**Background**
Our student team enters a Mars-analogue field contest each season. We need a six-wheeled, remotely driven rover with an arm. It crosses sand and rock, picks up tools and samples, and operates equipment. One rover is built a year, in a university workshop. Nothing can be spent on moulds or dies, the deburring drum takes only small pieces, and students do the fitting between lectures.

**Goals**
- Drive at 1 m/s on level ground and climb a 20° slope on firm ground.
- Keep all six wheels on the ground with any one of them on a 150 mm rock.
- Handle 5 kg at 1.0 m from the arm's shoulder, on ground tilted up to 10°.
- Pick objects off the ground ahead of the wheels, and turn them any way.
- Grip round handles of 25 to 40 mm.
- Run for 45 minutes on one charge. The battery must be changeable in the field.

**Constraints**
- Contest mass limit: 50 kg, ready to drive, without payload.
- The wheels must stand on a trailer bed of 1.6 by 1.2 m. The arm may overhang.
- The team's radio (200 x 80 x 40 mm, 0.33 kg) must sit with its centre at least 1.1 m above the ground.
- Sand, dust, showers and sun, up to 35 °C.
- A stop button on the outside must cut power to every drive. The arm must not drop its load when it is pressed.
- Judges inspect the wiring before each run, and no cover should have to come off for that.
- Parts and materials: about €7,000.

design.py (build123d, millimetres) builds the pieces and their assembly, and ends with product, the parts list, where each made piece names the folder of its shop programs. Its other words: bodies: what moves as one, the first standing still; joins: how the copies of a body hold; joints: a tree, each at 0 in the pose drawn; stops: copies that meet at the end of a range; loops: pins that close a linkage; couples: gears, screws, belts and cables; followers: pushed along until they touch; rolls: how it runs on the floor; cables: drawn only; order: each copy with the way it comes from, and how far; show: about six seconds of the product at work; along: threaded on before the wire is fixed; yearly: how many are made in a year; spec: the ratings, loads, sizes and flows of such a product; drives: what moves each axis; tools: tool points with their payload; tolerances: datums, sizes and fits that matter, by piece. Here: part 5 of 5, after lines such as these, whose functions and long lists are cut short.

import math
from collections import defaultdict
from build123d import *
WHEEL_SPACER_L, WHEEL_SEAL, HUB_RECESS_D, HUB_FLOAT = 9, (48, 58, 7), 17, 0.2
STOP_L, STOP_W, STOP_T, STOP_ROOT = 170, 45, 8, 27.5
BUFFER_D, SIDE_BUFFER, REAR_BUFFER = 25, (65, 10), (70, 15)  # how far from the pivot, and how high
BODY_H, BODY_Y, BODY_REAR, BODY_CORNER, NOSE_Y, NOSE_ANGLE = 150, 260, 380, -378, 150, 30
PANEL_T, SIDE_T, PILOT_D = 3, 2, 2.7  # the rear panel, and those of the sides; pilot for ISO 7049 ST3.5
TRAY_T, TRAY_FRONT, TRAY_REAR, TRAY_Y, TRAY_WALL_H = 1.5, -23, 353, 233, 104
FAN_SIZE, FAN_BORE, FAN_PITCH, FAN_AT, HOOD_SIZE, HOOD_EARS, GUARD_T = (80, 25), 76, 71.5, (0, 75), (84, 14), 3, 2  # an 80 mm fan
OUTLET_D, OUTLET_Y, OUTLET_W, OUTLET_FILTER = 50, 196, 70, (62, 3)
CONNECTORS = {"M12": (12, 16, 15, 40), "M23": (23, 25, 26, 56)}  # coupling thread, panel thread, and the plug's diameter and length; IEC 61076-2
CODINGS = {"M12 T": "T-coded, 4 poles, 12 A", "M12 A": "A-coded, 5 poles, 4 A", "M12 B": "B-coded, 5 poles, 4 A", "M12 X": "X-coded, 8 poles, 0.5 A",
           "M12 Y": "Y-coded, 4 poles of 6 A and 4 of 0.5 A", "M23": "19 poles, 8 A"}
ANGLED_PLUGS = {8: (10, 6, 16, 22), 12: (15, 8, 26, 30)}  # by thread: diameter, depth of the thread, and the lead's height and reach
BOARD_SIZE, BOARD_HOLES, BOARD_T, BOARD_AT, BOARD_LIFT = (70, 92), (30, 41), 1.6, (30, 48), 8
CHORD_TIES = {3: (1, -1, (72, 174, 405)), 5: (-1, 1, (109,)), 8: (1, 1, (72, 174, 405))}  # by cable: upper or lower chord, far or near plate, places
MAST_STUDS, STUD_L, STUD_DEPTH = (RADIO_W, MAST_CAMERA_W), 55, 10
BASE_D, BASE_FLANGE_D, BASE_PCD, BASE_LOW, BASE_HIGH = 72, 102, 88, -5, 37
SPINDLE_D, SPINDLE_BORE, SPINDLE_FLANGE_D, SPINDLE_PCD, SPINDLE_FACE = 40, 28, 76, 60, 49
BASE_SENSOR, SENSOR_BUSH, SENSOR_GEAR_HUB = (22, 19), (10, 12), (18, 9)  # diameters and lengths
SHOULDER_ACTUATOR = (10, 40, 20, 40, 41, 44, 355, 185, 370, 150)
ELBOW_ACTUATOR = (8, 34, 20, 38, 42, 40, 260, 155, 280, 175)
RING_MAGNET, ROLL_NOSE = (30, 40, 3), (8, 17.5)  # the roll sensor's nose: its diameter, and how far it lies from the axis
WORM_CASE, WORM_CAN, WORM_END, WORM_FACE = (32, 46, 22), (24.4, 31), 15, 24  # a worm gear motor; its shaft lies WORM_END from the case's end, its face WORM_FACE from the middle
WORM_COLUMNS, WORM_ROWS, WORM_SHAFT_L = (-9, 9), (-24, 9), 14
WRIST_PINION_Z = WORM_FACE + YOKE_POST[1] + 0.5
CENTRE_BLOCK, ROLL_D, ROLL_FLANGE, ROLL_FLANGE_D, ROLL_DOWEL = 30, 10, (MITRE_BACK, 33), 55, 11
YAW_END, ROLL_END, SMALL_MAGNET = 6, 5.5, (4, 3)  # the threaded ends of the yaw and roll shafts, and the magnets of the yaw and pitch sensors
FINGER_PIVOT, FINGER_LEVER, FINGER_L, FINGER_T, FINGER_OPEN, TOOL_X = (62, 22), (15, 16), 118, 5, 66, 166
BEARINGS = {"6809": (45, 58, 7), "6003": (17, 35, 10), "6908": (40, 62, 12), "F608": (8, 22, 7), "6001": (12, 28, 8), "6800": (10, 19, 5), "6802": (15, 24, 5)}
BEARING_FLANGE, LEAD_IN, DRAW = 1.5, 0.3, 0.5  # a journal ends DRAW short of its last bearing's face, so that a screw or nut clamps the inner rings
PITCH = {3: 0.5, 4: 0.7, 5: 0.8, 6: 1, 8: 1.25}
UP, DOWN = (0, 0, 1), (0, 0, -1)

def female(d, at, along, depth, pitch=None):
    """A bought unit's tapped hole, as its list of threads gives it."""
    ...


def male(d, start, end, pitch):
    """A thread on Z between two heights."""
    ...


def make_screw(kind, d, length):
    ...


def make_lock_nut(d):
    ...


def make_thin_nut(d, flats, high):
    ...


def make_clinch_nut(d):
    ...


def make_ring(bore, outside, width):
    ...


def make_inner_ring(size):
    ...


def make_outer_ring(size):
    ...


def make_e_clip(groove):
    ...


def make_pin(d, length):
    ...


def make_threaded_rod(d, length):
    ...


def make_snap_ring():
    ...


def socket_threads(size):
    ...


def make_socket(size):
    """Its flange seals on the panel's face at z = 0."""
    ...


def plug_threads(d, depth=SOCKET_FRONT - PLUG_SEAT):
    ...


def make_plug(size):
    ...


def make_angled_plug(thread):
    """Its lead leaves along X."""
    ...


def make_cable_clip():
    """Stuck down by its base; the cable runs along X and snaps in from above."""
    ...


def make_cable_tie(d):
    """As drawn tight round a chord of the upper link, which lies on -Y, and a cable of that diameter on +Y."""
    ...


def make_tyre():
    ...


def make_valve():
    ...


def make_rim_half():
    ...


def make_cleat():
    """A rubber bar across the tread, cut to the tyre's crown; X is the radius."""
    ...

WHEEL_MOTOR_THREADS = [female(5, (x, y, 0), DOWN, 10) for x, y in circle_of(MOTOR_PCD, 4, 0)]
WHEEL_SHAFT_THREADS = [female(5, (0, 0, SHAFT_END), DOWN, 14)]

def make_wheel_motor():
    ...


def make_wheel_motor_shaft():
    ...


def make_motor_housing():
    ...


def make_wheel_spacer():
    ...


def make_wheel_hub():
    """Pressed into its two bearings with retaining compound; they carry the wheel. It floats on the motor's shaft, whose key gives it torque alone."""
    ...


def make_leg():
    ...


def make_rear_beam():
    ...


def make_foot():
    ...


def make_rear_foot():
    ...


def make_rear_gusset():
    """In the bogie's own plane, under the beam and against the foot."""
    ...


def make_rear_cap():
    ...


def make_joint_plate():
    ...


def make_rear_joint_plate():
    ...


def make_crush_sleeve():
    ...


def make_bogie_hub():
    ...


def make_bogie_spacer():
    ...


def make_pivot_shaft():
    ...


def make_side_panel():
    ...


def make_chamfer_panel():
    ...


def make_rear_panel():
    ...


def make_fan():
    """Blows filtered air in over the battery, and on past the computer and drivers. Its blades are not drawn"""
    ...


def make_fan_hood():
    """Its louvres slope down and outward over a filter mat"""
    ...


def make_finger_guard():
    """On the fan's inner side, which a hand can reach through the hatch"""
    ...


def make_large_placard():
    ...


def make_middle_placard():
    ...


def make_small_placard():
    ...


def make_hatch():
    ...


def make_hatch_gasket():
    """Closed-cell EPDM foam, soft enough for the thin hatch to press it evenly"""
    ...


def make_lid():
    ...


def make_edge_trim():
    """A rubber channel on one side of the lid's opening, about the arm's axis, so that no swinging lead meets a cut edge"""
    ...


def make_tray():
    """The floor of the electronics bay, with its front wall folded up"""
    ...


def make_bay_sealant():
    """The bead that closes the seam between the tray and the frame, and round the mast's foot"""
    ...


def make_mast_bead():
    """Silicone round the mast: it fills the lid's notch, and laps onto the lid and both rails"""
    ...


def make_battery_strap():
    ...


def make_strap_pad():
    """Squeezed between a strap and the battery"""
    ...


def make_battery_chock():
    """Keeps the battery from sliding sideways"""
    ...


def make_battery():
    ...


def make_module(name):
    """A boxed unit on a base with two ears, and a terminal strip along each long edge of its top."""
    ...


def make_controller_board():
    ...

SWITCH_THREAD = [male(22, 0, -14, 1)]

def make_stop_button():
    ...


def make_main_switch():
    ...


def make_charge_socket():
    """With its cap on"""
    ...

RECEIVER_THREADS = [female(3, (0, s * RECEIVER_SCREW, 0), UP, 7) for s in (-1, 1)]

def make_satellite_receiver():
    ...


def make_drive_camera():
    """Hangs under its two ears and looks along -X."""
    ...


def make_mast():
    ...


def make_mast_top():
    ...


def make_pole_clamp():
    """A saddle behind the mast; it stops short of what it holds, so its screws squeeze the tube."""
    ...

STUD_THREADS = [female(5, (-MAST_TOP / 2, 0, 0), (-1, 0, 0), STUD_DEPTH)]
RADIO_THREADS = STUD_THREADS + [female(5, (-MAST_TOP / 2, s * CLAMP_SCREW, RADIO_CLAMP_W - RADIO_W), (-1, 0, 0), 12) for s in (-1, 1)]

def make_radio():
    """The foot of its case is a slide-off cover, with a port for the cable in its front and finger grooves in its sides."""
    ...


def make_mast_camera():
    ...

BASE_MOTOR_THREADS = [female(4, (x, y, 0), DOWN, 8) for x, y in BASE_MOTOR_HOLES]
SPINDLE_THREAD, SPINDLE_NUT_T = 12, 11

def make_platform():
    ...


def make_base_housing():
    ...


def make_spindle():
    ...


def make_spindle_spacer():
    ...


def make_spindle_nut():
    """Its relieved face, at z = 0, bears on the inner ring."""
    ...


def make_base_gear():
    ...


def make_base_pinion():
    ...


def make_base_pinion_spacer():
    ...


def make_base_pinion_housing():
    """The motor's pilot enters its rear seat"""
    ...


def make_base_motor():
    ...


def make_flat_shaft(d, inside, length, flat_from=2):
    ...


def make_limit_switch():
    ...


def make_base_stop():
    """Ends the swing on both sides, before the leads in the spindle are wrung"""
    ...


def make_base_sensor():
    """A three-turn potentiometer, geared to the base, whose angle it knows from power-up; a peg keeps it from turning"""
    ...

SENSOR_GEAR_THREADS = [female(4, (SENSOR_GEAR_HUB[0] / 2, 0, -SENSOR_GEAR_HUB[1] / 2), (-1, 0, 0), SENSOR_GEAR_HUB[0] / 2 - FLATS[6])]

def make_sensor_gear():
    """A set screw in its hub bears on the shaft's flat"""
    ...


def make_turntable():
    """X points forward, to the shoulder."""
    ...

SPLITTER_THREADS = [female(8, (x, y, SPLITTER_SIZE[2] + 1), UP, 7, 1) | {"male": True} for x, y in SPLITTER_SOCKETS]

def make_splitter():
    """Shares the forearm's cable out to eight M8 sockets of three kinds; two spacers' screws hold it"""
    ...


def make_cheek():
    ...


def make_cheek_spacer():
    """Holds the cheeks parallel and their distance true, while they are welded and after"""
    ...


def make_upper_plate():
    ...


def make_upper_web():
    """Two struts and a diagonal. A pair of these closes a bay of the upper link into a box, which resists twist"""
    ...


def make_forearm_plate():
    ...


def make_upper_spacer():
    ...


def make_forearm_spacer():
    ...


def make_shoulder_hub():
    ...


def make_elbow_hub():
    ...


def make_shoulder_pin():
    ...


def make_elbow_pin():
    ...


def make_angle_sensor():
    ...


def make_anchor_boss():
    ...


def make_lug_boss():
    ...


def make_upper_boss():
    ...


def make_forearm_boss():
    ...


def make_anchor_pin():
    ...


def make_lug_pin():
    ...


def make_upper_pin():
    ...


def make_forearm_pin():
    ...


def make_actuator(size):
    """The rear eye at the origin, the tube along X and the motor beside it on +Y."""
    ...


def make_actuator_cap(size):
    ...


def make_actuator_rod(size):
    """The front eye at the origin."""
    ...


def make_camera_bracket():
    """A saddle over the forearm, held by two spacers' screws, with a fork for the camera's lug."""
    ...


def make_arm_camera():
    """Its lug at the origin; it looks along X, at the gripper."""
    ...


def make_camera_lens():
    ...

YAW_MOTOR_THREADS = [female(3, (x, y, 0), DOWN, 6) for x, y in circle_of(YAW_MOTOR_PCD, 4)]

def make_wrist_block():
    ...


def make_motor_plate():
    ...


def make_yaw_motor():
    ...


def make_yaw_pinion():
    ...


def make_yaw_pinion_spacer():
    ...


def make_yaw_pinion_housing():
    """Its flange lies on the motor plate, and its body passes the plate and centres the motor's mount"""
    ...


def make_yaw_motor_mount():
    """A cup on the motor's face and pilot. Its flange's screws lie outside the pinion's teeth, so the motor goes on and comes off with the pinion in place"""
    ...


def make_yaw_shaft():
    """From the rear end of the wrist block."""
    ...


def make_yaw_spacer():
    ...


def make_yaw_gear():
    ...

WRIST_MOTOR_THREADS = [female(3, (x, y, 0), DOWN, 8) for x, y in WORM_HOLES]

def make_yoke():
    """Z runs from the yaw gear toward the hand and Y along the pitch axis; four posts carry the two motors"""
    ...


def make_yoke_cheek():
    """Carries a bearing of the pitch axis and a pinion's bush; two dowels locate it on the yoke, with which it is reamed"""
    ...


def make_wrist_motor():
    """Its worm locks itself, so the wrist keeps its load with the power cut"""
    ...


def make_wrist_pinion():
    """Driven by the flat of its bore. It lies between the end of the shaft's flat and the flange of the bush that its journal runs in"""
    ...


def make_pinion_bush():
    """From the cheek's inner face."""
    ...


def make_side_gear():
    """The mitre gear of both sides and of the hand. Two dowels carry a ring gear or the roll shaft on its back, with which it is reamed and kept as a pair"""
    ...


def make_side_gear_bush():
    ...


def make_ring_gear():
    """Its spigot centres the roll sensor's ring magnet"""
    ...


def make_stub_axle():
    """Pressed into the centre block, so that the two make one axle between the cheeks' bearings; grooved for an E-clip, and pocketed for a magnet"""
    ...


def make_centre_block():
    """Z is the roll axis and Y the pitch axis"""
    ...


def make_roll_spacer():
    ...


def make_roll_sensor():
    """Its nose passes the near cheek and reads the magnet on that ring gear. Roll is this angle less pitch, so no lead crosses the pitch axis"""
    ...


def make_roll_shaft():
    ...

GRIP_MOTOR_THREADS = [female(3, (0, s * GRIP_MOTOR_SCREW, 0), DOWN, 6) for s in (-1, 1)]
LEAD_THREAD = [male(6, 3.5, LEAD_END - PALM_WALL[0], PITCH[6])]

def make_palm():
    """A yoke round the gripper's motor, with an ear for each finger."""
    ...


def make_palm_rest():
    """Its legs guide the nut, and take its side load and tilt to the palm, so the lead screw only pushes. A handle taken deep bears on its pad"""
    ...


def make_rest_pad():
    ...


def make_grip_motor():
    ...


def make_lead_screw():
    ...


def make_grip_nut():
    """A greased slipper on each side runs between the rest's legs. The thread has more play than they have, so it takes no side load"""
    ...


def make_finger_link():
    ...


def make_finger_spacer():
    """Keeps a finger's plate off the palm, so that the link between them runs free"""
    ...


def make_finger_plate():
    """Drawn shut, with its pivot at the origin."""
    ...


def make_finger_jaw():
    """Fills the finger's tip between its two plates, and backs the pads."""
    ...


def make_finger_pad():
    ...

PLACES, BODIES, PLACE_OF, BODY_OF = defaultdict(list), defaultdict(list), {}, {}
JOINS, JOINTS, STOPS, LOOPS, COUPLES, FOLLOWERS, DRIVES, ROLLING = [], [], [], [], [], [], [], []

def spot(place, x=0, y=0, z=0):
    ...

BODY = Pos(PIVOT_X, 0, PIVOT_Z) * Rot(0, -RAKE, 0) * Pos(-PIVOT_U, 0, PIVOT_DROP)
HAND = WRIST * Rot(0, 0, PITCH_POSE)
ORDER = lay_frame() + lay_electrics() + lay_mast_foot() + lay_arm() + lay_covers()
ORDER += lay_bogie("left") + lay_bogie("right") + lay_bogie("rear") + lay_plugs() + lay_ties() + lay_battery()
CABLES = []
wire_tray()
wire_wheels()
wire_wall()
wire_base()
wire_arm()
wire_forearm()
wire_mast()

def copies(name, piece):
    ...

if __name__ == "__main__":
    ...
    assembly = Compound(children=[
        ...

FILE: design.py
        *copies("Pivot shaft", make_pivot_shaft()),  # Pivot shaft
        *copies("Cable clip", make_cable_clip()),  # Cable clip
        *copies("Tray", make_tray()),  # Tray
        *copies("Controller board", make_controller_board()),  # Controller board
        *copies("Socket M12 A", make_socket("M12")),  # Socket M12 A
        *copies("Socket M12 B", make_socket("M12")),  # Socket M12 B
        *copies("Socket M12 T", make_socket("M12")),  # Socket M12 T
        *copies("Socket M12 X", make_socket("M12")),  # Socket M12 X
        *copies("Socket M12 Y", make_socket("M12")),  # Socket M12 Y
        *copies("Socket M23", make_socket("M23")),  # Socket M23
        *copies("Socket nut M12", make_thin_nut(16, 19, 4)),  # Socket nut M12
        *copies("Socket nut M23", make_thin_nut(25, 30, 4)),  # Socket nut M23
        *copies("Plug M12 A", make_plug("M12")),  # Plug M12 A
        *copies("Plug M12 B", make_plug("M12")),  # Plug M12 B
        *copies("Plug M12 T", make_plug("M12")),  # Plug M12 T
        *copies("Plug M12 X", make_plug("M12")),  # Plug M12 X
        *copies("Plug M12 Y", make_angled_plug(12)),  # Plug M12 Y
        *copies("Plug M23", make_plug("M23")),  # Plug M23
        *copies("Plug M8 3P", make_angled_plug(8)),  # Plug M8 3P
        *copies("Plug M8 4P", make_angled_plug(8)),  # Plug M8 4P
        *copies("Plug M8 8P", make_angled_plug(8)),  # Plug M8 8P
        *copies("Wheel driver", make_module("Wheel driver")),  # Wheel driver
        *copies("Arm driver", make_module("Arm driver")),  # Arm driver
        *copies("Wrist driver", make_module("Wrist driver")),  # Wrist driver
        *copies("Fuse box", make_module("Fuse box")),  # Fuse box
        *copies("Main fuse", make_module("Main fuse")),  # Main fuse
        *copies("Contactor", make_module("Contactor")),  # Contactor
        *copies("Converter", make_module("Converter")),  # Converter
        *copies("Computer", make_module("Computer")),  # Computer
        *copies("Battery", make_battery()),  # Battery
        *copies("Battery strap", make_battery_strap()),  # Battery strap
        *copies("Strap pad", make_strap_pad()),  # Strap pad
        *copies("Battery chock", make_battery_chock()),  # Battery chock
        *copies("Mast", make_mast()),  # Mast
        *copies("Crush sleeve", make_crush_sleeve()),  # Crush sleeve
        *copies("Bay sealant", make_bay_sealant()),  # Bay sealant
        *copies("Mast bead", make_mast_bead()),  # Mast bead
        *copies("Outlet filter", make_pin(*OUTLET_FILTER)),  # Outlet filter
        *copies("Platform", make_platform()),  # Platform
        *copies("Base housing", make_base_housing()),  # Base housing
        *copies("Base motor", make_base_motor()),  # Base motor
        *copies("Base motor shaft", make_flat_shaft(8, 20, 30)),  # Base motor shaft
        *copies("Base pinion", make_base_pinion()),  # Base pinion
        *copies("Base pinion spacer", make_base_pinion_spacer()),  # Base pinion spacer
        *copies("Base pinion housing", make_base_pinion_housing()),  # Base pinion housing
        *copies("Limit switch", make_limit_switch()),  # Limit switch
        *copies("Base stop", make_base_stop()),  # Base stop
        *copies("Base sensor", make_base_sensor()),  # Base sensor
        *copies("Base sensor shaft", make_flat_shaft(6, 8, 31, SENSOR_BUSH[1] + 2)),  # Base sensor shaft
        *copies("Sensor gear", make_sensor_gear()),  # Sensor gear
        *copies("Base gear", make_base_gear()),  # Base gear
        *copies("Turntable", make_turntable()),  # Turntable
        *copies("Cheek", make_cheek()),  # Cheek
        *copies("Cheek spacer", make_cheek_spacer()),  # Cheek spacer
        *copies("Anchor boss", make_anchor_boss()),  # Anchor boss
        *copies("Spindle", make_spindle()),  # Spindle
        *copies("Spindle spacer", make_spindle_spacer()),  # Spindle spacer
        *copies("Spindle nut", make_spindle_nut()),  # Spindle nut
        *copies("Upper plate", make_upper_plate()),  # Upper plate
        *copies("Upper web", make_upper_web()),  # Upper web
        *copies("Lug boss", make_lug_boss()),  # Lug boss
        *copies("Upper boss", make_upper_boss()),  # Upper boss
        *copies("Shoulder hub", make_shoulder_hub()),  # Shoulder hub
        *copies("Upper spacer", make_upper_spacer()),  # Upper spacer
        *copies("Shoulder pin", make_shoulder_pin()),  # Shoulder pin
        *copies("Magnet", make_pin(6, 3)),  # Magnet
        *copies("Small magnet", make_pin(*SMALL_MAGNET)),  # Small magnet
        *copies("Angle sensor", make_angle_sensor()),  # Angle sensor
        *copies("Roll sensor", make_roll_sensor()),  # Roll sensor
        *copies("Ring magnet", make_ring(*RING_MAGNET)),  # Ring magnet
        *copies("Forearm plate", make_forearm_plate()),  # Forearm plate
        *copies("Forearm boss", make_forearm_boss()),  # Forearm boss
        *copies("Elbow hub", make_elbow_hub()),  # Elbow hub
        *copies("Forearm spacer", make_forearm_spacer()),  # Forearm spacer
        *copies("Splitter", make_splitter()),  # Splitter
        *copies("Camera bracket", make_camera_bracket()),  # Camera bracket
        *copies("Arm camera", make_arm_camera()),  # Arm camera
        *copies("Camera lens", make_camera_lens()),  # Camera lens
        *copies("Yaw gear", make_yaw_gear()),  # Yaw gear
        *copies("Yoke", make_yoke()),  # Yoke
        *copies("Yaw shaft", make_yaw_shaft()),  # Yaw shaft
        *copies("Yaw spacer", make_yaw_spacer()),  # Yaw spacer
        *copies("Grip motor", make_grip_motor()),  # Grip motor
        *copies("Lead screw", make_lead_screw()),  # Lead screw
        *copies("Palm", make_palm()),  # Palm
        *copies("Palm rest", make_palm_rest()),  # Palm rest
        *copies("Rest pad", make_rest_pad()),  # Rest pad
        *copies("Grip nut", make_grip_nut()),  # Grip nut
        *copies("Finger link", make_finger_link()),  # Finger link
        *copies("Finger plate", make_finger_plate()),  # Finger plate
        *copies("Finger jaw", make_finger_jaw()),  # Finger jaw
        *copies("Finger pad", make_finger_pad()),  # Finger pad
        *copies("Finger spacer", make_finger_spacer()),  # Finger spacer
        *copies("Roll shaft", make_roll_shaft()),  # Roll shaft
        *copies("Roll spacer", make_roll_spacer()),  # Roll spacer
        *copies("Hand gear", make_side_gear()),  # Hand gear
        *copies("Centre block", make_centre_block()),  # Centre block
        *copies("Wrist motor", make_wrist_motor()),  # Wrist motor
        *copies("Wrist motor shaft", make_flat_shaft(6, 12, WORM_SHAFT_L, WRIST_PINION_Z - WORM_FACE + 0.2)),  # Wrist motor shaft
        *copies("Wrist pinion", make_wrist_pinion()),  # Wrist pinion
        *copies("Pinion bush", make_pinion_bush()),  # Pinion bush
        *copies("Yoke cheek", make_yoke_cheek()),  # Yoke cheek

        *copies("Stub axle", make_stub_axle()),  # Stub axle
        *copies("Side gear", make_side_gear()),  # Side gear
        *copies("Side gear bush", make_side_gear_bush()),  # Side gear bush
        *copies("Ring gear", make_ring_gear()),  # Ring gear
        *copies("Wrist block", make_wrist_block()),  # Wrist block
        *copies("Yaw motor", make_yaw_motor()),  # Yaw motor
        *copies("Yaw motor shaft", make_flat_shaft(6, 12, 21)),  # Yaw motor shaft
        *copies("Yaw pinion", make_yaw_pinion()),  # Yaw pinion
        *copies("Yaw pinion spacer", make_yaw_pinion_spacer()),  # Yaw pinion spacer
        *copies("Yaw pinion housing", make_yaw_pinion_housing()),  # Yaw pinion housing
        *copies("Yaw motor mount", make_yaw_motor_mount()),  # Yaw motor mount
        *copies("Motor plate", make_motor_plate()),  # Motor plate
        *copies("Elbow pin", make_elbow_pin()),  # Elbow pin
        *copies("Shoulder actuator", make_actuator(SHOULDER_ACTUATOR)),  # Shoulder actuator
        *copies("Shoulder actuator cap", make_actuator_cap(SHOULDER_ACTUATOR)),  # Shoulder actuator cap
        *copies("Shoulder actuator rod", make_actuator_rod(SHOULDER_ACTUATOR)),  # Shoulder actuator rod
        *copies("Anchor pin", make_anchor_pin()),  # Anchor pin
        *copies("Lug pin", make_lug_pin()),  # Lug pin
        *copies("Elbow actuator", make_actuator(ELBOW_ACTUATOR)),  # Elbow actuator
        *copies("Elbow actuator cap", make_actuator_cap(ELBOW_ACTUATOR)),  # Elbow actuator cap
        *copies("Elbow actuator rod", make_actuator_rod(ELBOW_ACTUATOR)),  # Elbow actuator rod
        *copies("Upper pin", make_upper_pin()),  # Upper pin
        *copies("Forearm pin", make_forearm_pin()),  # Forearm pin
        *copies("Side panel", make_side_panel()),  # Side panel
        *copies("Chamfer panel", make_chamfer_panel()),  # Chamfer panel
        *copies("Rear panel", make_rear_panel()),  # Rear panel
        *copies("Fan", make_fan()),  # Fan
        *copies("Fan hood", make_fan_hood()),  # Fan hood
        *copies("Finger guard", make_finger_guard()),  # Finger guard
        *copies("Large placard", make_large_placard()),  # Large placard
        *copies("Middle placard", make_middle_placard()),  # Middle placard
        *copies("Small placard", make_small_placard()),  # Small placard
        *copies("Drive camera", make_drive_camera()),  # Drive camera
        *copies("Lid", make_lid()),  # Lid
        *copies("Edge trim", make_edge_trim()),  # Edge trim
        *copies("Hatch", make_hatch()),  # Hatch
        *copies("Hatch gasket", make_hatch_gasket()),  # Hatch gasket
        *copies("Stop button", make_stop_button()),  # Stop button
        *copies("Main switch", make_main_switch()),  # Main switch
        *copies("Charge socket", make_charge_socket()),  # Charge socket
        *copies("Switch nut", make_ring(22, 29, 5)),  # Switch nut
        *copies("Satellite receiver", make_satellite_receiver()),  # Satellite receiver
        *copies("Mast top", make_mast_top()),  # Mast top
        *copies("Radio", make_radio()),  # Radio
        *copies("Pole clamp", make_pole_clamp()),  # Pole clamp
        *copies("Mast camera", make_mast_camera()),  # Mast camera
        *copies("Bogie hub", make_bogie_hub()),  # Bogie hub
        *copies("Bogie spacer", make_bogie_spacer()),  # Bogie spacer
        *copies("Joint plate", make_joint_plate()),  # Joint plate
        *copies("Leg", make_leg()),  # Leg
        *copies("Foot", make_foot()),  # Foot
        *copies("Motor housing", make_motor_housing()),  # Motor housing
        *copies("Wheel motor", make_wheel_motor()),  # Wheel motor
        *copies("Wheel motor shaft", make_wheel_motor_shaft()),  # Wheel motor shaft
        *copies("Shaft seal", make_ring(*WHEEL_SEAL)),  # Shaft seal
        *copies("Snap ring", make_snap_ring()),  # Snap ring
        *copies("Wheel hub", make_wheel_hub()),  # Wheel hub
        *copies("Wheel spacer", make_wheel_spacer()),  # Wheel spacer
        *copies("Tyre", make_tyre()),  # Tyre
        *copies("Valve", make_valve()),  # Valve
        *copies("Rim half", make_rim_half()),  # Rim half
        *copies("Cleat", make_cleat()),  # Cleat
        *copies("Rear joint plate", make_rear_joint_plate()),  # Rear joint plate
        *copies("Rear beam", make_rear_beam()),  # Rear beam
        *copies("Rear foot", make_rear_foot()),  # Rear foot
        *copies("Rear gusset", make_rear_gusset()),  # Rear gusset
        *copies("Rear cap", make_rear_cap()),  # Rear cap
        *copies("Tie for 3 mm cable", make_cable_tie(3)),  # Tie for 3 mm cable
        *copies("Tie for 5 mm cable", make_cable_tie(5)),  # Tie for 5 mm cable
        *copies("Tie for 8 mm cable", make_cable_tie(8)),  # Tie for 8 mm cable
        *copies("Bearing 6001 inner ring", make_inner_ring("6001")),  # Bearing 6001 inner ring
        *copies("Bearing 6001 outer ring", make_outer_ring("6001")),  # Bearing 6001 outer ring
        *copies("Bearing 6003 inner ring", make_inner_ring("6003")),  # Bearing 6003 inner ring
        *copies("Bearing 6003 outer ring", make_outer_ring("6003")),  # Bearing 6003 outer ring
        *copies("Bearing 6800 inner ring", make_inner_ring("6800")),  # Bearing 6800 inner ring
        *copies("Bearing 6800 outer ring", make_outer_ring("6800")),  # Bearing 6800 outer ring
        *copies("Bearing 6802 inner ring", make_inner_ring("6802")),  # Bearing 6802 inner ring
        *copies("Bearing 6802 outer ring", make_outer_ring("6802")),  # Bearing 6802 outer ring
        *copies("Bearing 6809 inner ring", make_inner_ring("6809")),  # Bearing 6809 inner ring
        *copies("Bearing 6809 outer ring", make_outer_ring("6809")),  # Bearing 6809 outer ring
        *copies("Bearing 6908 inner ring", make_inner_ring("6908")),  # Bearing 6908 inner ring
        *copies("Bearing 6908 outer ring", make_outer_ring("6908")),  # Bearing 6908 outer ring
        *copies("Bearing F608 inner ring", make_inner_ring("F608")),  # Bearing F608 inner ring
        *copies("Bearing F608 outer ring", make_outer_ring("F608")),  # Bearing F608 outer ring
        *copies("Button screw M3x6", make_screw("Button", 3, 6)),  # Button screw M3x6
        *copies("Button screw M3x8", make_screw("Button", 3, 8)),  # Button screw M3x8
        *copies("Button screw M3x12", make_screw("Button", 3, 12)),  # Button screw M3x12
        *copies("Button screw M3x14", make_screw("Button", 3, 14)),  # Button screw M3x14
        *copies("Button screw M4x10", make_screw("Button", 4, 10)),  # Button screw M4x10
        *copies("Button screw M4x12", make_screw("Button", 4, 12)),  # Button screw M4x12
        *copies("Button screw M4x16", make_screw("Button", 4, 16)),  # Button screw M4x16
        *copies("Button screw M4x20", make_screw("Button", 4, 20)),  # Button screw M4x20
        *copies("Button screw M4x40", make_screw("Button", 4, 40)),  # Button screw M4x40
        *copies("Button screw M4x8", make_screw("Button", 4, 8)),  # Button screw M4x8
        *copies("Button screw M5x12", make_screw("Button", 5, 12)),  # Button screw M5x12
        *copies("Button screw M5x14", make_screw("Button", 5, 14)),  # Button screw M5x14
        *copies("Button screw M5x16", make_screw("Button", 5, 16)),  # Button screw M5x16
        *copies("Button screw M5x30", make_screw("Button", 5, 30)),  # Button screw M5x30
        *copies("Button screw M6x16", make_screw("Button", 6, 16)),  # Button screw M6x16
        *copies("Button screw M6x45", make_screw("Button", 6, 45)),  # Button screw M6x45
        *copies("Button screw M8x16", make_screw("Button", 8, 16)),  # Button screw M8x16
        *copies("Cap screw M3x30", make_screw("Cap", 3, 30)),  # Cap screw M3x30
        *copies("Cap screw M5x8", make_screw("Cap", 5, 8)),  # Cap screw M5x8
        *copies("Cap screw M5x100", make_screw("Cap", 5, 100)),  # Cap screw M5x100
        *copies("Cap screw M5x35", make_screw("Cap", 5, 35)),  # Cap screw M5x35
        *copies("Cap screw M6x25", make_screw("Cap", 6, 25)),  # Cap screw M6x25
        *copies("Cap screw M6x65", make_screw("Cap", 6, 65)),  # Cap screw M6x65
        *copies("Clinch nut M3", make_clinch_nut(3)),  # Clinch nut M3
        *copies("Clinch nut M4", make_clinch_nut(4)),  # Clinch nut M4
        *copies("Countersunk screw M3x10", make_screw("Countersunk", 3, 10)),  # Countersunk screw M3x10
        *copies("Countersunk screw M4x12", make_screw("Countersunk", 4, 12)),  # Countersunk screw M4x12
        *copies("Dowel 4x12", make_pin(4, 12)),  # Dowel 4x12
        *copies("Dowel 4x20", make_pin(4, 20)),  # Dowel 4x20
        *copies("Dowel 4x35", make_pin(4, 35)),  # Dowel 4x35
        *copies("E-clip 6", make_e_clip(6)),  # E-clip 6
        *copies("E-clip 8", make_e_clip(8)),  # E-clip 8
        *copies("Hardened dowel 4x45", make_pin(4, 45)),  # Hardened dowel 4x45
        *copies("Heavy washer M5", make_ring(5.3, 15, 2)),  # Heavy washer M5
        *copies("Lock nut M4", make_lock_nut(4)),  # Lock nut M4
        *copies("Lock nut M5", make_lock_nut(5)),  # Lock nut M5
        *copies("Lock nut M6", make_lock_nut(6)),  # Lock nut M6
        *copies("Set screw M4x6", make_screw("Set", 4, 6)),  # Set screw M4x6
        *copies("Set screw M4x10", make_screw("Set", 4, 10)),  # Set screw M4x10
        *copies("Set screw M6x10", make_screw("Set", 6, 10)),  # Set screw M6x10
        *copies("Standoff M3x8", make_ring(3, 4.2, BOARD_LIFT)),  # Standoff M3x8
        *copies("Tapping screw 3.5x9.5", make_screw("Tapping", 3.5, 9.5)),  # Tapping screw 3.5x9.5
        *copies("Thin nut M8x1", make_thin_nut(8, 13, 4)),  # Thin nut M8x1
        *copies("Thin nut M10x1", make_thin_nut(10, 16, 5)),  # Thin nut M10x1
        *copies("Threaded rod M5x55", make_threaded_rod(5, STUD_L)),  # Threaded rod M5x55
        *copies("Washer M5", make_ring(5.3, 10, 1)),  # Washer M5
        *copies("Washer M6", make_ring(6.4, 12, 1.6)),  # Washer M6
        *copies("Wide washer M8", make_ring(8.4, 24, 2)),  # Wide washer M8
    ])


def made(material, finish, *names):
    return {name: {"folder": name.lower().replace(" ", "_"), "material": material, "finish": finish} for name in names}


def bought(what, grams, finish, material=None, **more):
    return {"bought": what, "grams": grams, "finish": finish, **({"material": material} if material else {}), **more}


def standard(name):
    """The catalogue name of a screw, nut, washer or pin."""
    kind, _, size = name.rpartition(" ")
    norm = {"Cap screw": "ISO4762", "Button screw": "ISO7380", "Countersunk screw": "ISO10642", "Set screw": "ISO4026", "Tapping screw": "TAPPING",
            "Lock nut": "ISO10511", "Washer": "ISO7089", "Dowel": "ISO2338", "E-clip": "DIN6799", "Standoff": "STANDOFF", "Clinch nut": "CLINCH",
            "Thin nut": "ISO4035", "Threaded rod": "ROD"}.get(kind)
    return norm and {"bought": f"{norm} {size}"}


ALU, SHEET, BLACK, GREY, BRIGHT = "aluminium 6061-T6", "aluminium 5052-H32", "#17181a paint", "#5f6465 paint", "aluminium"
WHEEL = "balloon wheel 300 x 180, PU tyre on PP rim, 0.2 bar, 55 kg"
WHEEL_MOTOR = "planetary gear motor 24 V 60 W 66:1, 64 rpm, 7 Nm, with encoder"
BASE_MOTOR = "worm gear motor 24 V 30 W, 16 rpm, 7 Nm, self-locking"
BASE_POT = "sealed three-turn potentiometer 10 k, 5 V, linear to 0.25 %, M10 x 1 bush"
SHOULDER_UNIT = "linear actuator 24 V 60 W, 1500 N, stroke 150, 10 mm/s, self-locking, with end switches"
ELBOW_UNIT = "linear actuator 24 V 60 W, 1200 N, stroke 175, 12.7 mm/s, self-locking, with end switches"
YAW_MOTOR = "planetary gear motor 32 mm 24 V 15 W, 17 rpm, 4.5 Nm"
WRIST_MOTOR = "worm gear motor 46 x 32 mm 24 V 12 W, 20 rpm, 1.5 Nm, self-locking to 3 Nm"
GRIP_MOTOR = "gear motor 32 mm 24 V 16 W, 180 rpm, 0.35 Nm, with M6 lead screw on a thrust bearing for 900 N"
ARM_CAMERA = "network camera 12 V 3 W with tilt lug"
PIECES = {
    **made(ALU, GREY, "Lower side rail", "Upper side rail", "Chamfer rail", "Nose rail", "Post", "Bay rail", "Tray rail", "Platform rail", "Upper rear rail",
           "Lower rear rail", "Pivot beam", "Tail boom", "Stop plate", "Rear stop plate"),
    **made(ALU, BLACK, "Leg", "Rear beam", "Foot", "Rear foot", "Rear gusset", "Rear cap", "Joint plate", "Rear joint plate", "Motor housing", "Pillow block",
           "Palm", "Yoke cheek", "Yoke"),
    **made(ALU, BRIGHT, "Bogie hub", "Crush sleeve", "Wheel hub", "Mast", "Mast top", "Platform", "Base housing", "Turntable", "Cheek", "Upper plate", "Forearm plate",
           "Upper spacer", "Forearm spacer", "Cheek spacer", "Upper web", "Bogie spacer", "Wheel spacer", "Spindle spacer", "Yaw spacer", "Roll spacer",
           "Base pinion housing", "Base pinion spacer", "Yaw pinion housing", "Yaw pinion spacer", "Yaw motor mount", "Base stop", "Palm rest",
           "Shoulder hub", "Elbow hub", "Anchor boss", "Lug boss", "Upper boss", "Forearm boss", "Wrist block", "Motor plate", "Centre block", "Finger plate"),
    **made("aluminium 7075-T6", BRIGHT, "Spindle", "Base gear", "Yaw shaft", "Roll shaft", "Yaw gear", "Ring gear", "Side gear"),
    "Hand gear": made("aluminium 7075-T6", BRIGHT, "Side gear")["Side gear"],
    **made(SHEET, BRIGHT, "Lid", "Hatch", "Battery strap"),
    **made(SHEET, BLACK, "Tray"),
    **made("steel C45", "zinc steel", "Base pinion", "Yaw pinion", "Wrist pinion"),
    **made("alloy steel 42CrMo4", "zinc steel", "Pivot shaft", "Anchor pin", "Lug pin", "Upper pin", "Forearm pin"),
    **made("stainless steel 303", "stainless steel", "Shoulder pin", "Elbow pin", "Stub axle"),
    **made("stainless steel 304", "stainless steel", "Finger link"),
    **made("brass C360", "brass", "Grip nut", "Finger spacer"),
    **made("PA12", "white plastic", "Pole clamp", "Finger jaw", "Battery chock"),
    **made("PA12", "#efedcf plastic", "Camera bracket"),
    **made("acrylic", "clear", "Side panel", "Chamfer panel", "Rear panel"),
    **made("ABS", "white plastic", "Large placard", "Middle placard", "Small placard"),
    **made("rubber", "#5a4c43 rubber", "Cleat", "Finger pad", "Rest pad"),
    **made("rubber", "black rubber", "Strap pad"),
    **made("foam", "black rubber", "Hatch gasket"),
    **made("FR4", "green", "Controller board"),
    **{name: standard(name) for name in PLACES if standard(name)},
    **{f"Bearing {size} {ring} ring": bought("sealed ball bearing {}-{} {}x{}x{}".format(size, kind, *BEARINGS[size]), grams * share, "steel")
       for size, kind, grams in (("6809", "2RS C3", 40), ("6908", "2RS", 110), ("F608", "2RS", 14), ("6003", "2RS", 39), ("6001", "2RS", 22), ("6800", "2RS", 5.5), ("6802", "2RS", 7.5))
       for ring, share in (("inner", 0.4), ("outer", 0.6))},
    "Wide washer M8": bought("washer DIN 9021 M8", 6.2, "stainless steel"),
    "Heavy washer M5": bought("washer DIN 7349 M5", 2.4, "stainless steel"),
    "Hardened dowel 4x45": bought("hardened dowel pin ISO 8734 4 m6 x 45", 4.4, "steel"),
    "Cable clip": bought("adhesive nylon clip for 6 mm cable", 0.6, "black plastic", "PA6"),
    **{f"Tie for {d} mm cable": bought(f"nylon cable tie 3.6 wide, cut to length round {d} mm cable", 0.3, "black plastic", "PA6") for d in CHORD_TIES},
    **{name: bought("neutral-cure silicone sealant, from a cartridge", grams, "black rubber", "silicone") for name, grams in (("Bay sealant", 22), ("Mast bead", 2))},
    "Edge trim": bought("EPDM edge channel for 1.5 mm sheet, cut to length", 8, "black rubber", "rubber EPDM"),
    "Fan": bought("fan 80 x 80 x 25, 24 V 2.5 W, 70 m3/h, IP55", 75, "black plastic"),
    "Fan hood": bought("louvred inlet hood with filter mat for an 80 mm fan, IP54", 22, "black plastic"),
    "Finger guard": bought("moulded finger guard 80 x 80", 4, "black plastic", "PA6"),
    "Outlet filter": bought("self-adhesive open-cell foam air filter for a 50 mm outlet vent", 0.5, "black rubber", "foam"),
    "Magnet": {"bought": "MAGNET 6x3"},
    "Small magnet": {"bought": "MAGNET 4x3"},
    "Ring magnet": bought("ring magnet 40 x 30 x 3, magnetised across its diameter", 12, "nickel"),
    "Pinion bush": bought("flanged polymer bush 10x12x6, ISO 3547", 0.6, "#8a8c8e plastic", "acetal (POM)"),
    "Snap ring": bought("snap ring SB 58 for bores, 1.5 thick", 4.6, "blackened steel", "spring steel", flexible=True),
    "Side gear bush": bought("flanged sintered bronze bush 10x13x16, ISO 2795", 6.5, "bronze", "sintered bronze"),
    "Tyre": bought(WHEEL, 920, "#8b979a rubber", "rubber"),
    "Rim half": bought(WHEEL, 165, "#dcdfd8 plastic", "PP"),
    "Valve": bought(WHEEL, 6, "#2a2c28 plastic"),
    "Wheel motor": bought(WHEEL_MOTOR, 1070, "zinc steel", threads=WHEEL_MOTOR_THREADS),
    "Wheel motor shaft": bought(WHEEL_MOTOR, 80, "steel", threads=WHEEL_SHAFT_THREADS),
    "Shaft seal": bought("radial shaft seal 48x58x7 NBR", 11, "black rubber", "rubber NBR"),
    **{name: bought(f"rubber buffer {BUFFER_D} x {high} with M6 stud", grams, "black rubber", threads=[male(6, 0, STOP_T, PITCH[6])])
       for name, (_, high), grams in (("Buffer", SIDE_BUFFER, 13), ("Rear buffer", REAR_BUFFER, 16))},
    **{f"Socket {kind}": bought(f"keyed panel socket {kind[:3]}, IP67, {coding}", 42 if kind == "M23" else 12, "nickel", threads=socket_threads(kind[:3]))
       for kind, coding in CODINGS.items()},
    **{f"Socket nut {size}": bought(f"panel nut M{CONNECTORS[size][1]} x 1.5", grams, "nickel", threads=[female(CONNECTORS[size][1], (0, 0, 0), UP, 4, 1.5)])
       for size, grams in (("M12", 3.5), ("M23", 9))},
    **{f"Plug {kind}": bought(f"keyed plug {kind[:3]}, IP67, {coding}", 70 if kind == "M23" else 14, "black plastic", threads=plug_threads(CONNECTORS[kind[:3]][0]))
       for kind, coding in CODINGS.items()},
    **{f"Plug M8 {poles}P": bought(f"keyed angled plug M8, IP67, {poles} poles, {amps} A", 5, "black plastic", threads=plug_threads(8, ANGLED_PLUGS[8][1]))
       for poles, amps in ((3, 4), (4, 4), (8, 1.5))},
    "Charge socket": bought("keyed charging socket 22 mm with cap, IP67, 48 V 10 A", 25, "black plastic", threads=SWITCH_THREAD),
    "Battery": bought("lithium-ion battery 25.9 V 20 Ah of 28 cells, with protection board, thermistor, XT90 socket and charge port", 2700, "#1d2a24 plastic"),
    "Wheel driver": bought("two-channel DC motor driver 24 V 2 x 30 A with separate logic supply", 125, "#1e3a26 plastic"),
    "Arm driver": bought("two-channel DC motor driver 24 V 2 x 13 A with separate logic supply", 70, "#5c1f1c plastic"),
    "Wrist driver": bought("two-channel DC motor driver 24 V 2 x 5 A with separate logic supply", 45, "#5c1f1c plastic"),
    "Fuse box": bought("blade fuse box, banks of 7 and 5 ways with negative bus, 100 A", 190, "black plastic"),
    "Main fuse": bought("bolt-down fuse 60 A 58 V in a covered holder", 45, "black plastic"),
    "Contactor": bought("DC contactor 60 A, coil 24 V 4 W", 180, "black plastic"),
    "Converter": bought("adjustable step-down converter 24 V in, 100 W", 95, "aluminium"),
    "Computer": bought("single-board computer with network switch 12 V 20 W in a finned case", 320, "#25272a paint"),
    "Stop button": bought("emergency stop button 22 mm, normally closed, 24 V 6 A", 45, "#c0281e plastic", threads=SWITCH_THREAD),
    "Main switch": bought("battery master switch 22 mm, 48 V 100 A", 75, "black plastic", threads=SWITCH_THREAD),
    "Switch nut": bought("panel nut M22 x 1", 3, "black plastic", threads=[female(22, (0, 0, 0), UP, 5, 1)]),
    "Satellite receiver": bought("satellite receiver with compass 5 V 1 W", 70, "white plastic", threads=RECEIVER_THREADS),
    "Drive camera": bought("network camera 12 V 3 W with ears", 60, "#6d6f70 plastic"),
    "Mast camera": bought("network camera 12 V 3 W for a pole", 55, "white plastic", threads=STUD_THREADS),
    "Radio": bought("outdoor network radio 2.4 GHz, 12 V 8 W through its cable", 330, "white plastic", threads=RADIO_THREADS),
    "Spindle nut": bought("self-locking nut KMK 8, M40 x 1.5", 100, "steel", threads=[female(SPINDLE_D, (0, 0, 0), UP, SPINDLE_NUT_T, 1.5)]),
    "Base motor": bought(BASE_MOTOR, 345, "zinc steel", threads=BASE_MOTOR_THREADS),
    "Base motor shaft": bought(BASE_MOTOR, 20, "steel"),
    "Base sensor": bought(BASE_POT, 20, "#24406e plastic", threads=[male(SENSOR_BUSH[0], 0, SENSOR_BUSH[1], 1)]),
    "Base sensor shaft": bought(BASE_POT, 7, "stainless steel"),
    "Sensor gear": bought("acetal spur gear, module 2, 18 teeth, bore 6, with tapped hub", 12, "white plastic", "acetal (POM)", threads=SENSOR_GEAR_THREADS),
    "Limit switch": bought("inductive limit switch M8 x 1, 24 V, flush, range 2 mm, NPN open collector, normally closed", 14, "brass", threads=[male(8, 0, -30, 1)]),
    "Splitter": bought("sealed distribution box with a trunk cable and 8 keyed M8 sockets: four of 3 poles, three of 4, one of 8; 24 V", 75, "#9a9d9e plastic", threads=SPLITTER_THREADS),
    "Angle sensor": bought("magnetic angle sensor 13 bit, 5 V, in a flanged cup", 14, "black plastic"),
    "Roll sensor": bought("off-axis magnetic angle sensor 12 bit, 5 V, in a flanged cup", 9, "black plastic"),
    "Shoulder actuator": bought(SHOULDER_UNIT, 1180, "aluminium"),
    "Shoulder actuator cap": bought(SHOULDER_UNIT, 15, "black plastic"),
    "Shoulder actuator rod": bought(SHOULDER_UNIT, 240, "stainless steel"),
    "Elbow actuator": bought(ELBOW_UNIT, 900, BLACK),
    "Elbow actuator cap": bought(ELBOW_UNIT, 10, "black plastic"),
    "Elbow actuator rod": bought(ELBOW_UNIT, 150, "blackened steel"),
    "Arm camera": bought(ARM_CAMERA, 90, "white plastic"),
    "Camera lens": bought(ARM_CAMERA, 8, "black plastic"),
    "Yaw motor": bought(YAW_MOTOR, 285, "zinc steel", threads=YAW_MOTOR_THREADS),
    "Yaw motor shaft": bought(YAW_MOTOR, 8, "steel"),
    "Wrist motor": bought(WRIST_MOTOR, 152, "zinc steel", threads=WRIST_MOTOR_THREADS),
    "Wrist motor shaft": bought(WRIST_MOTOR, 6, "steel"),
    "Grip motor": bought(GRIP_MOTOR, 120, "blackened steel", threads=GRIP_MOTOR_THREADS),
    "Lead screw": bought(GRIP_MOTOR, 8, "steel", threads=LEAD_THREAD),
}
PIECES["Spindle"]["threads"] = [male(SPINDLE_D, BASE_LOW - SPINDLE_THREAD, BASE_LOW - 1.5, 1.5)]
PIECES["Yaw shaft"]["threads"] = [male(10, -YAW_END, DRAW - 1.5, 1)]
PIECES["Roll shaft"]["threads"] = [male(8, -CENTRE_BLOCK / 2 - ROLL_END, DRAW - 1.5 - CENTRE_BLOCK / 2, 1)]

product = {
    "name": "Six-wheeled field rover with arm",
    "yearly": 1,  # a student team builds one for each season
    "pieces": PIECES,
    "bodies": dict(BODIES),
    "joins": JOINS,
    "joints": JOINTS,
    "stops": STOPS,
    "loops": LOOPS,
    "couples": COUPLES,
    "followers": FOLLOWERS,
    "drives": DRIVES,
    "tools": [{"on": "Palm-1", "at": spot(HAND, TOOL_X), "payload_kg": 5}],
    "rolls": {"along": [-1, 0, 0], "wheels": ROLLING},
    "cables": CABLES,
    "order": ORDER,
    "tolerances": {"together": [["Upper plate", "Shoulder hub"], ["Forearm plate", "Elbow hub"], ["Ring gear", "Side gear"], ["Roll shaft", "Hand gear"], ["Yoke cheek", "Yoke"]]},
    "show": [
        {"move": {"grip": JOINTS[[j["name"] for j in JOINTS].index("grip")]["range"][1]}, "seconds": 0.8},
        {"move": {"shoulder": 50, "elbow": 35, "wrist pitch": 40}, "seconds": 1.2},
        {"move": {"roll": 600}, "seconds": 1.1},
        {"move": {"base": 50, "wrist yaw": 60, "wrist roll": 120}, "seconds": 1.2},
        {"move": {"grip": 0, "wrist pitch": 0}, "seconds": 0.8},
        {"move": {"base": 0, "wrist yaw": 0, "wrist roll": 0}, "seconds": 0.9},
        {"move": {"shoulder": 8, "elbow": 10}, "seconds": 0.8},
    ],
    "spec": {"grams": 49500, "volts": 25.9, "loads": [{"on": "Palm-1", "newtons": 50, "way": list(DOWN)}],
             "flows": [{"of": "air", "in": spot(BODY, BODY_REAR + PANEL_T + 1, *FAN_AT), "out": spot(BODY, TRAY_FRONT + TRAY_T / 2, OUTLET_Y, OUTLET_W)}]},
}
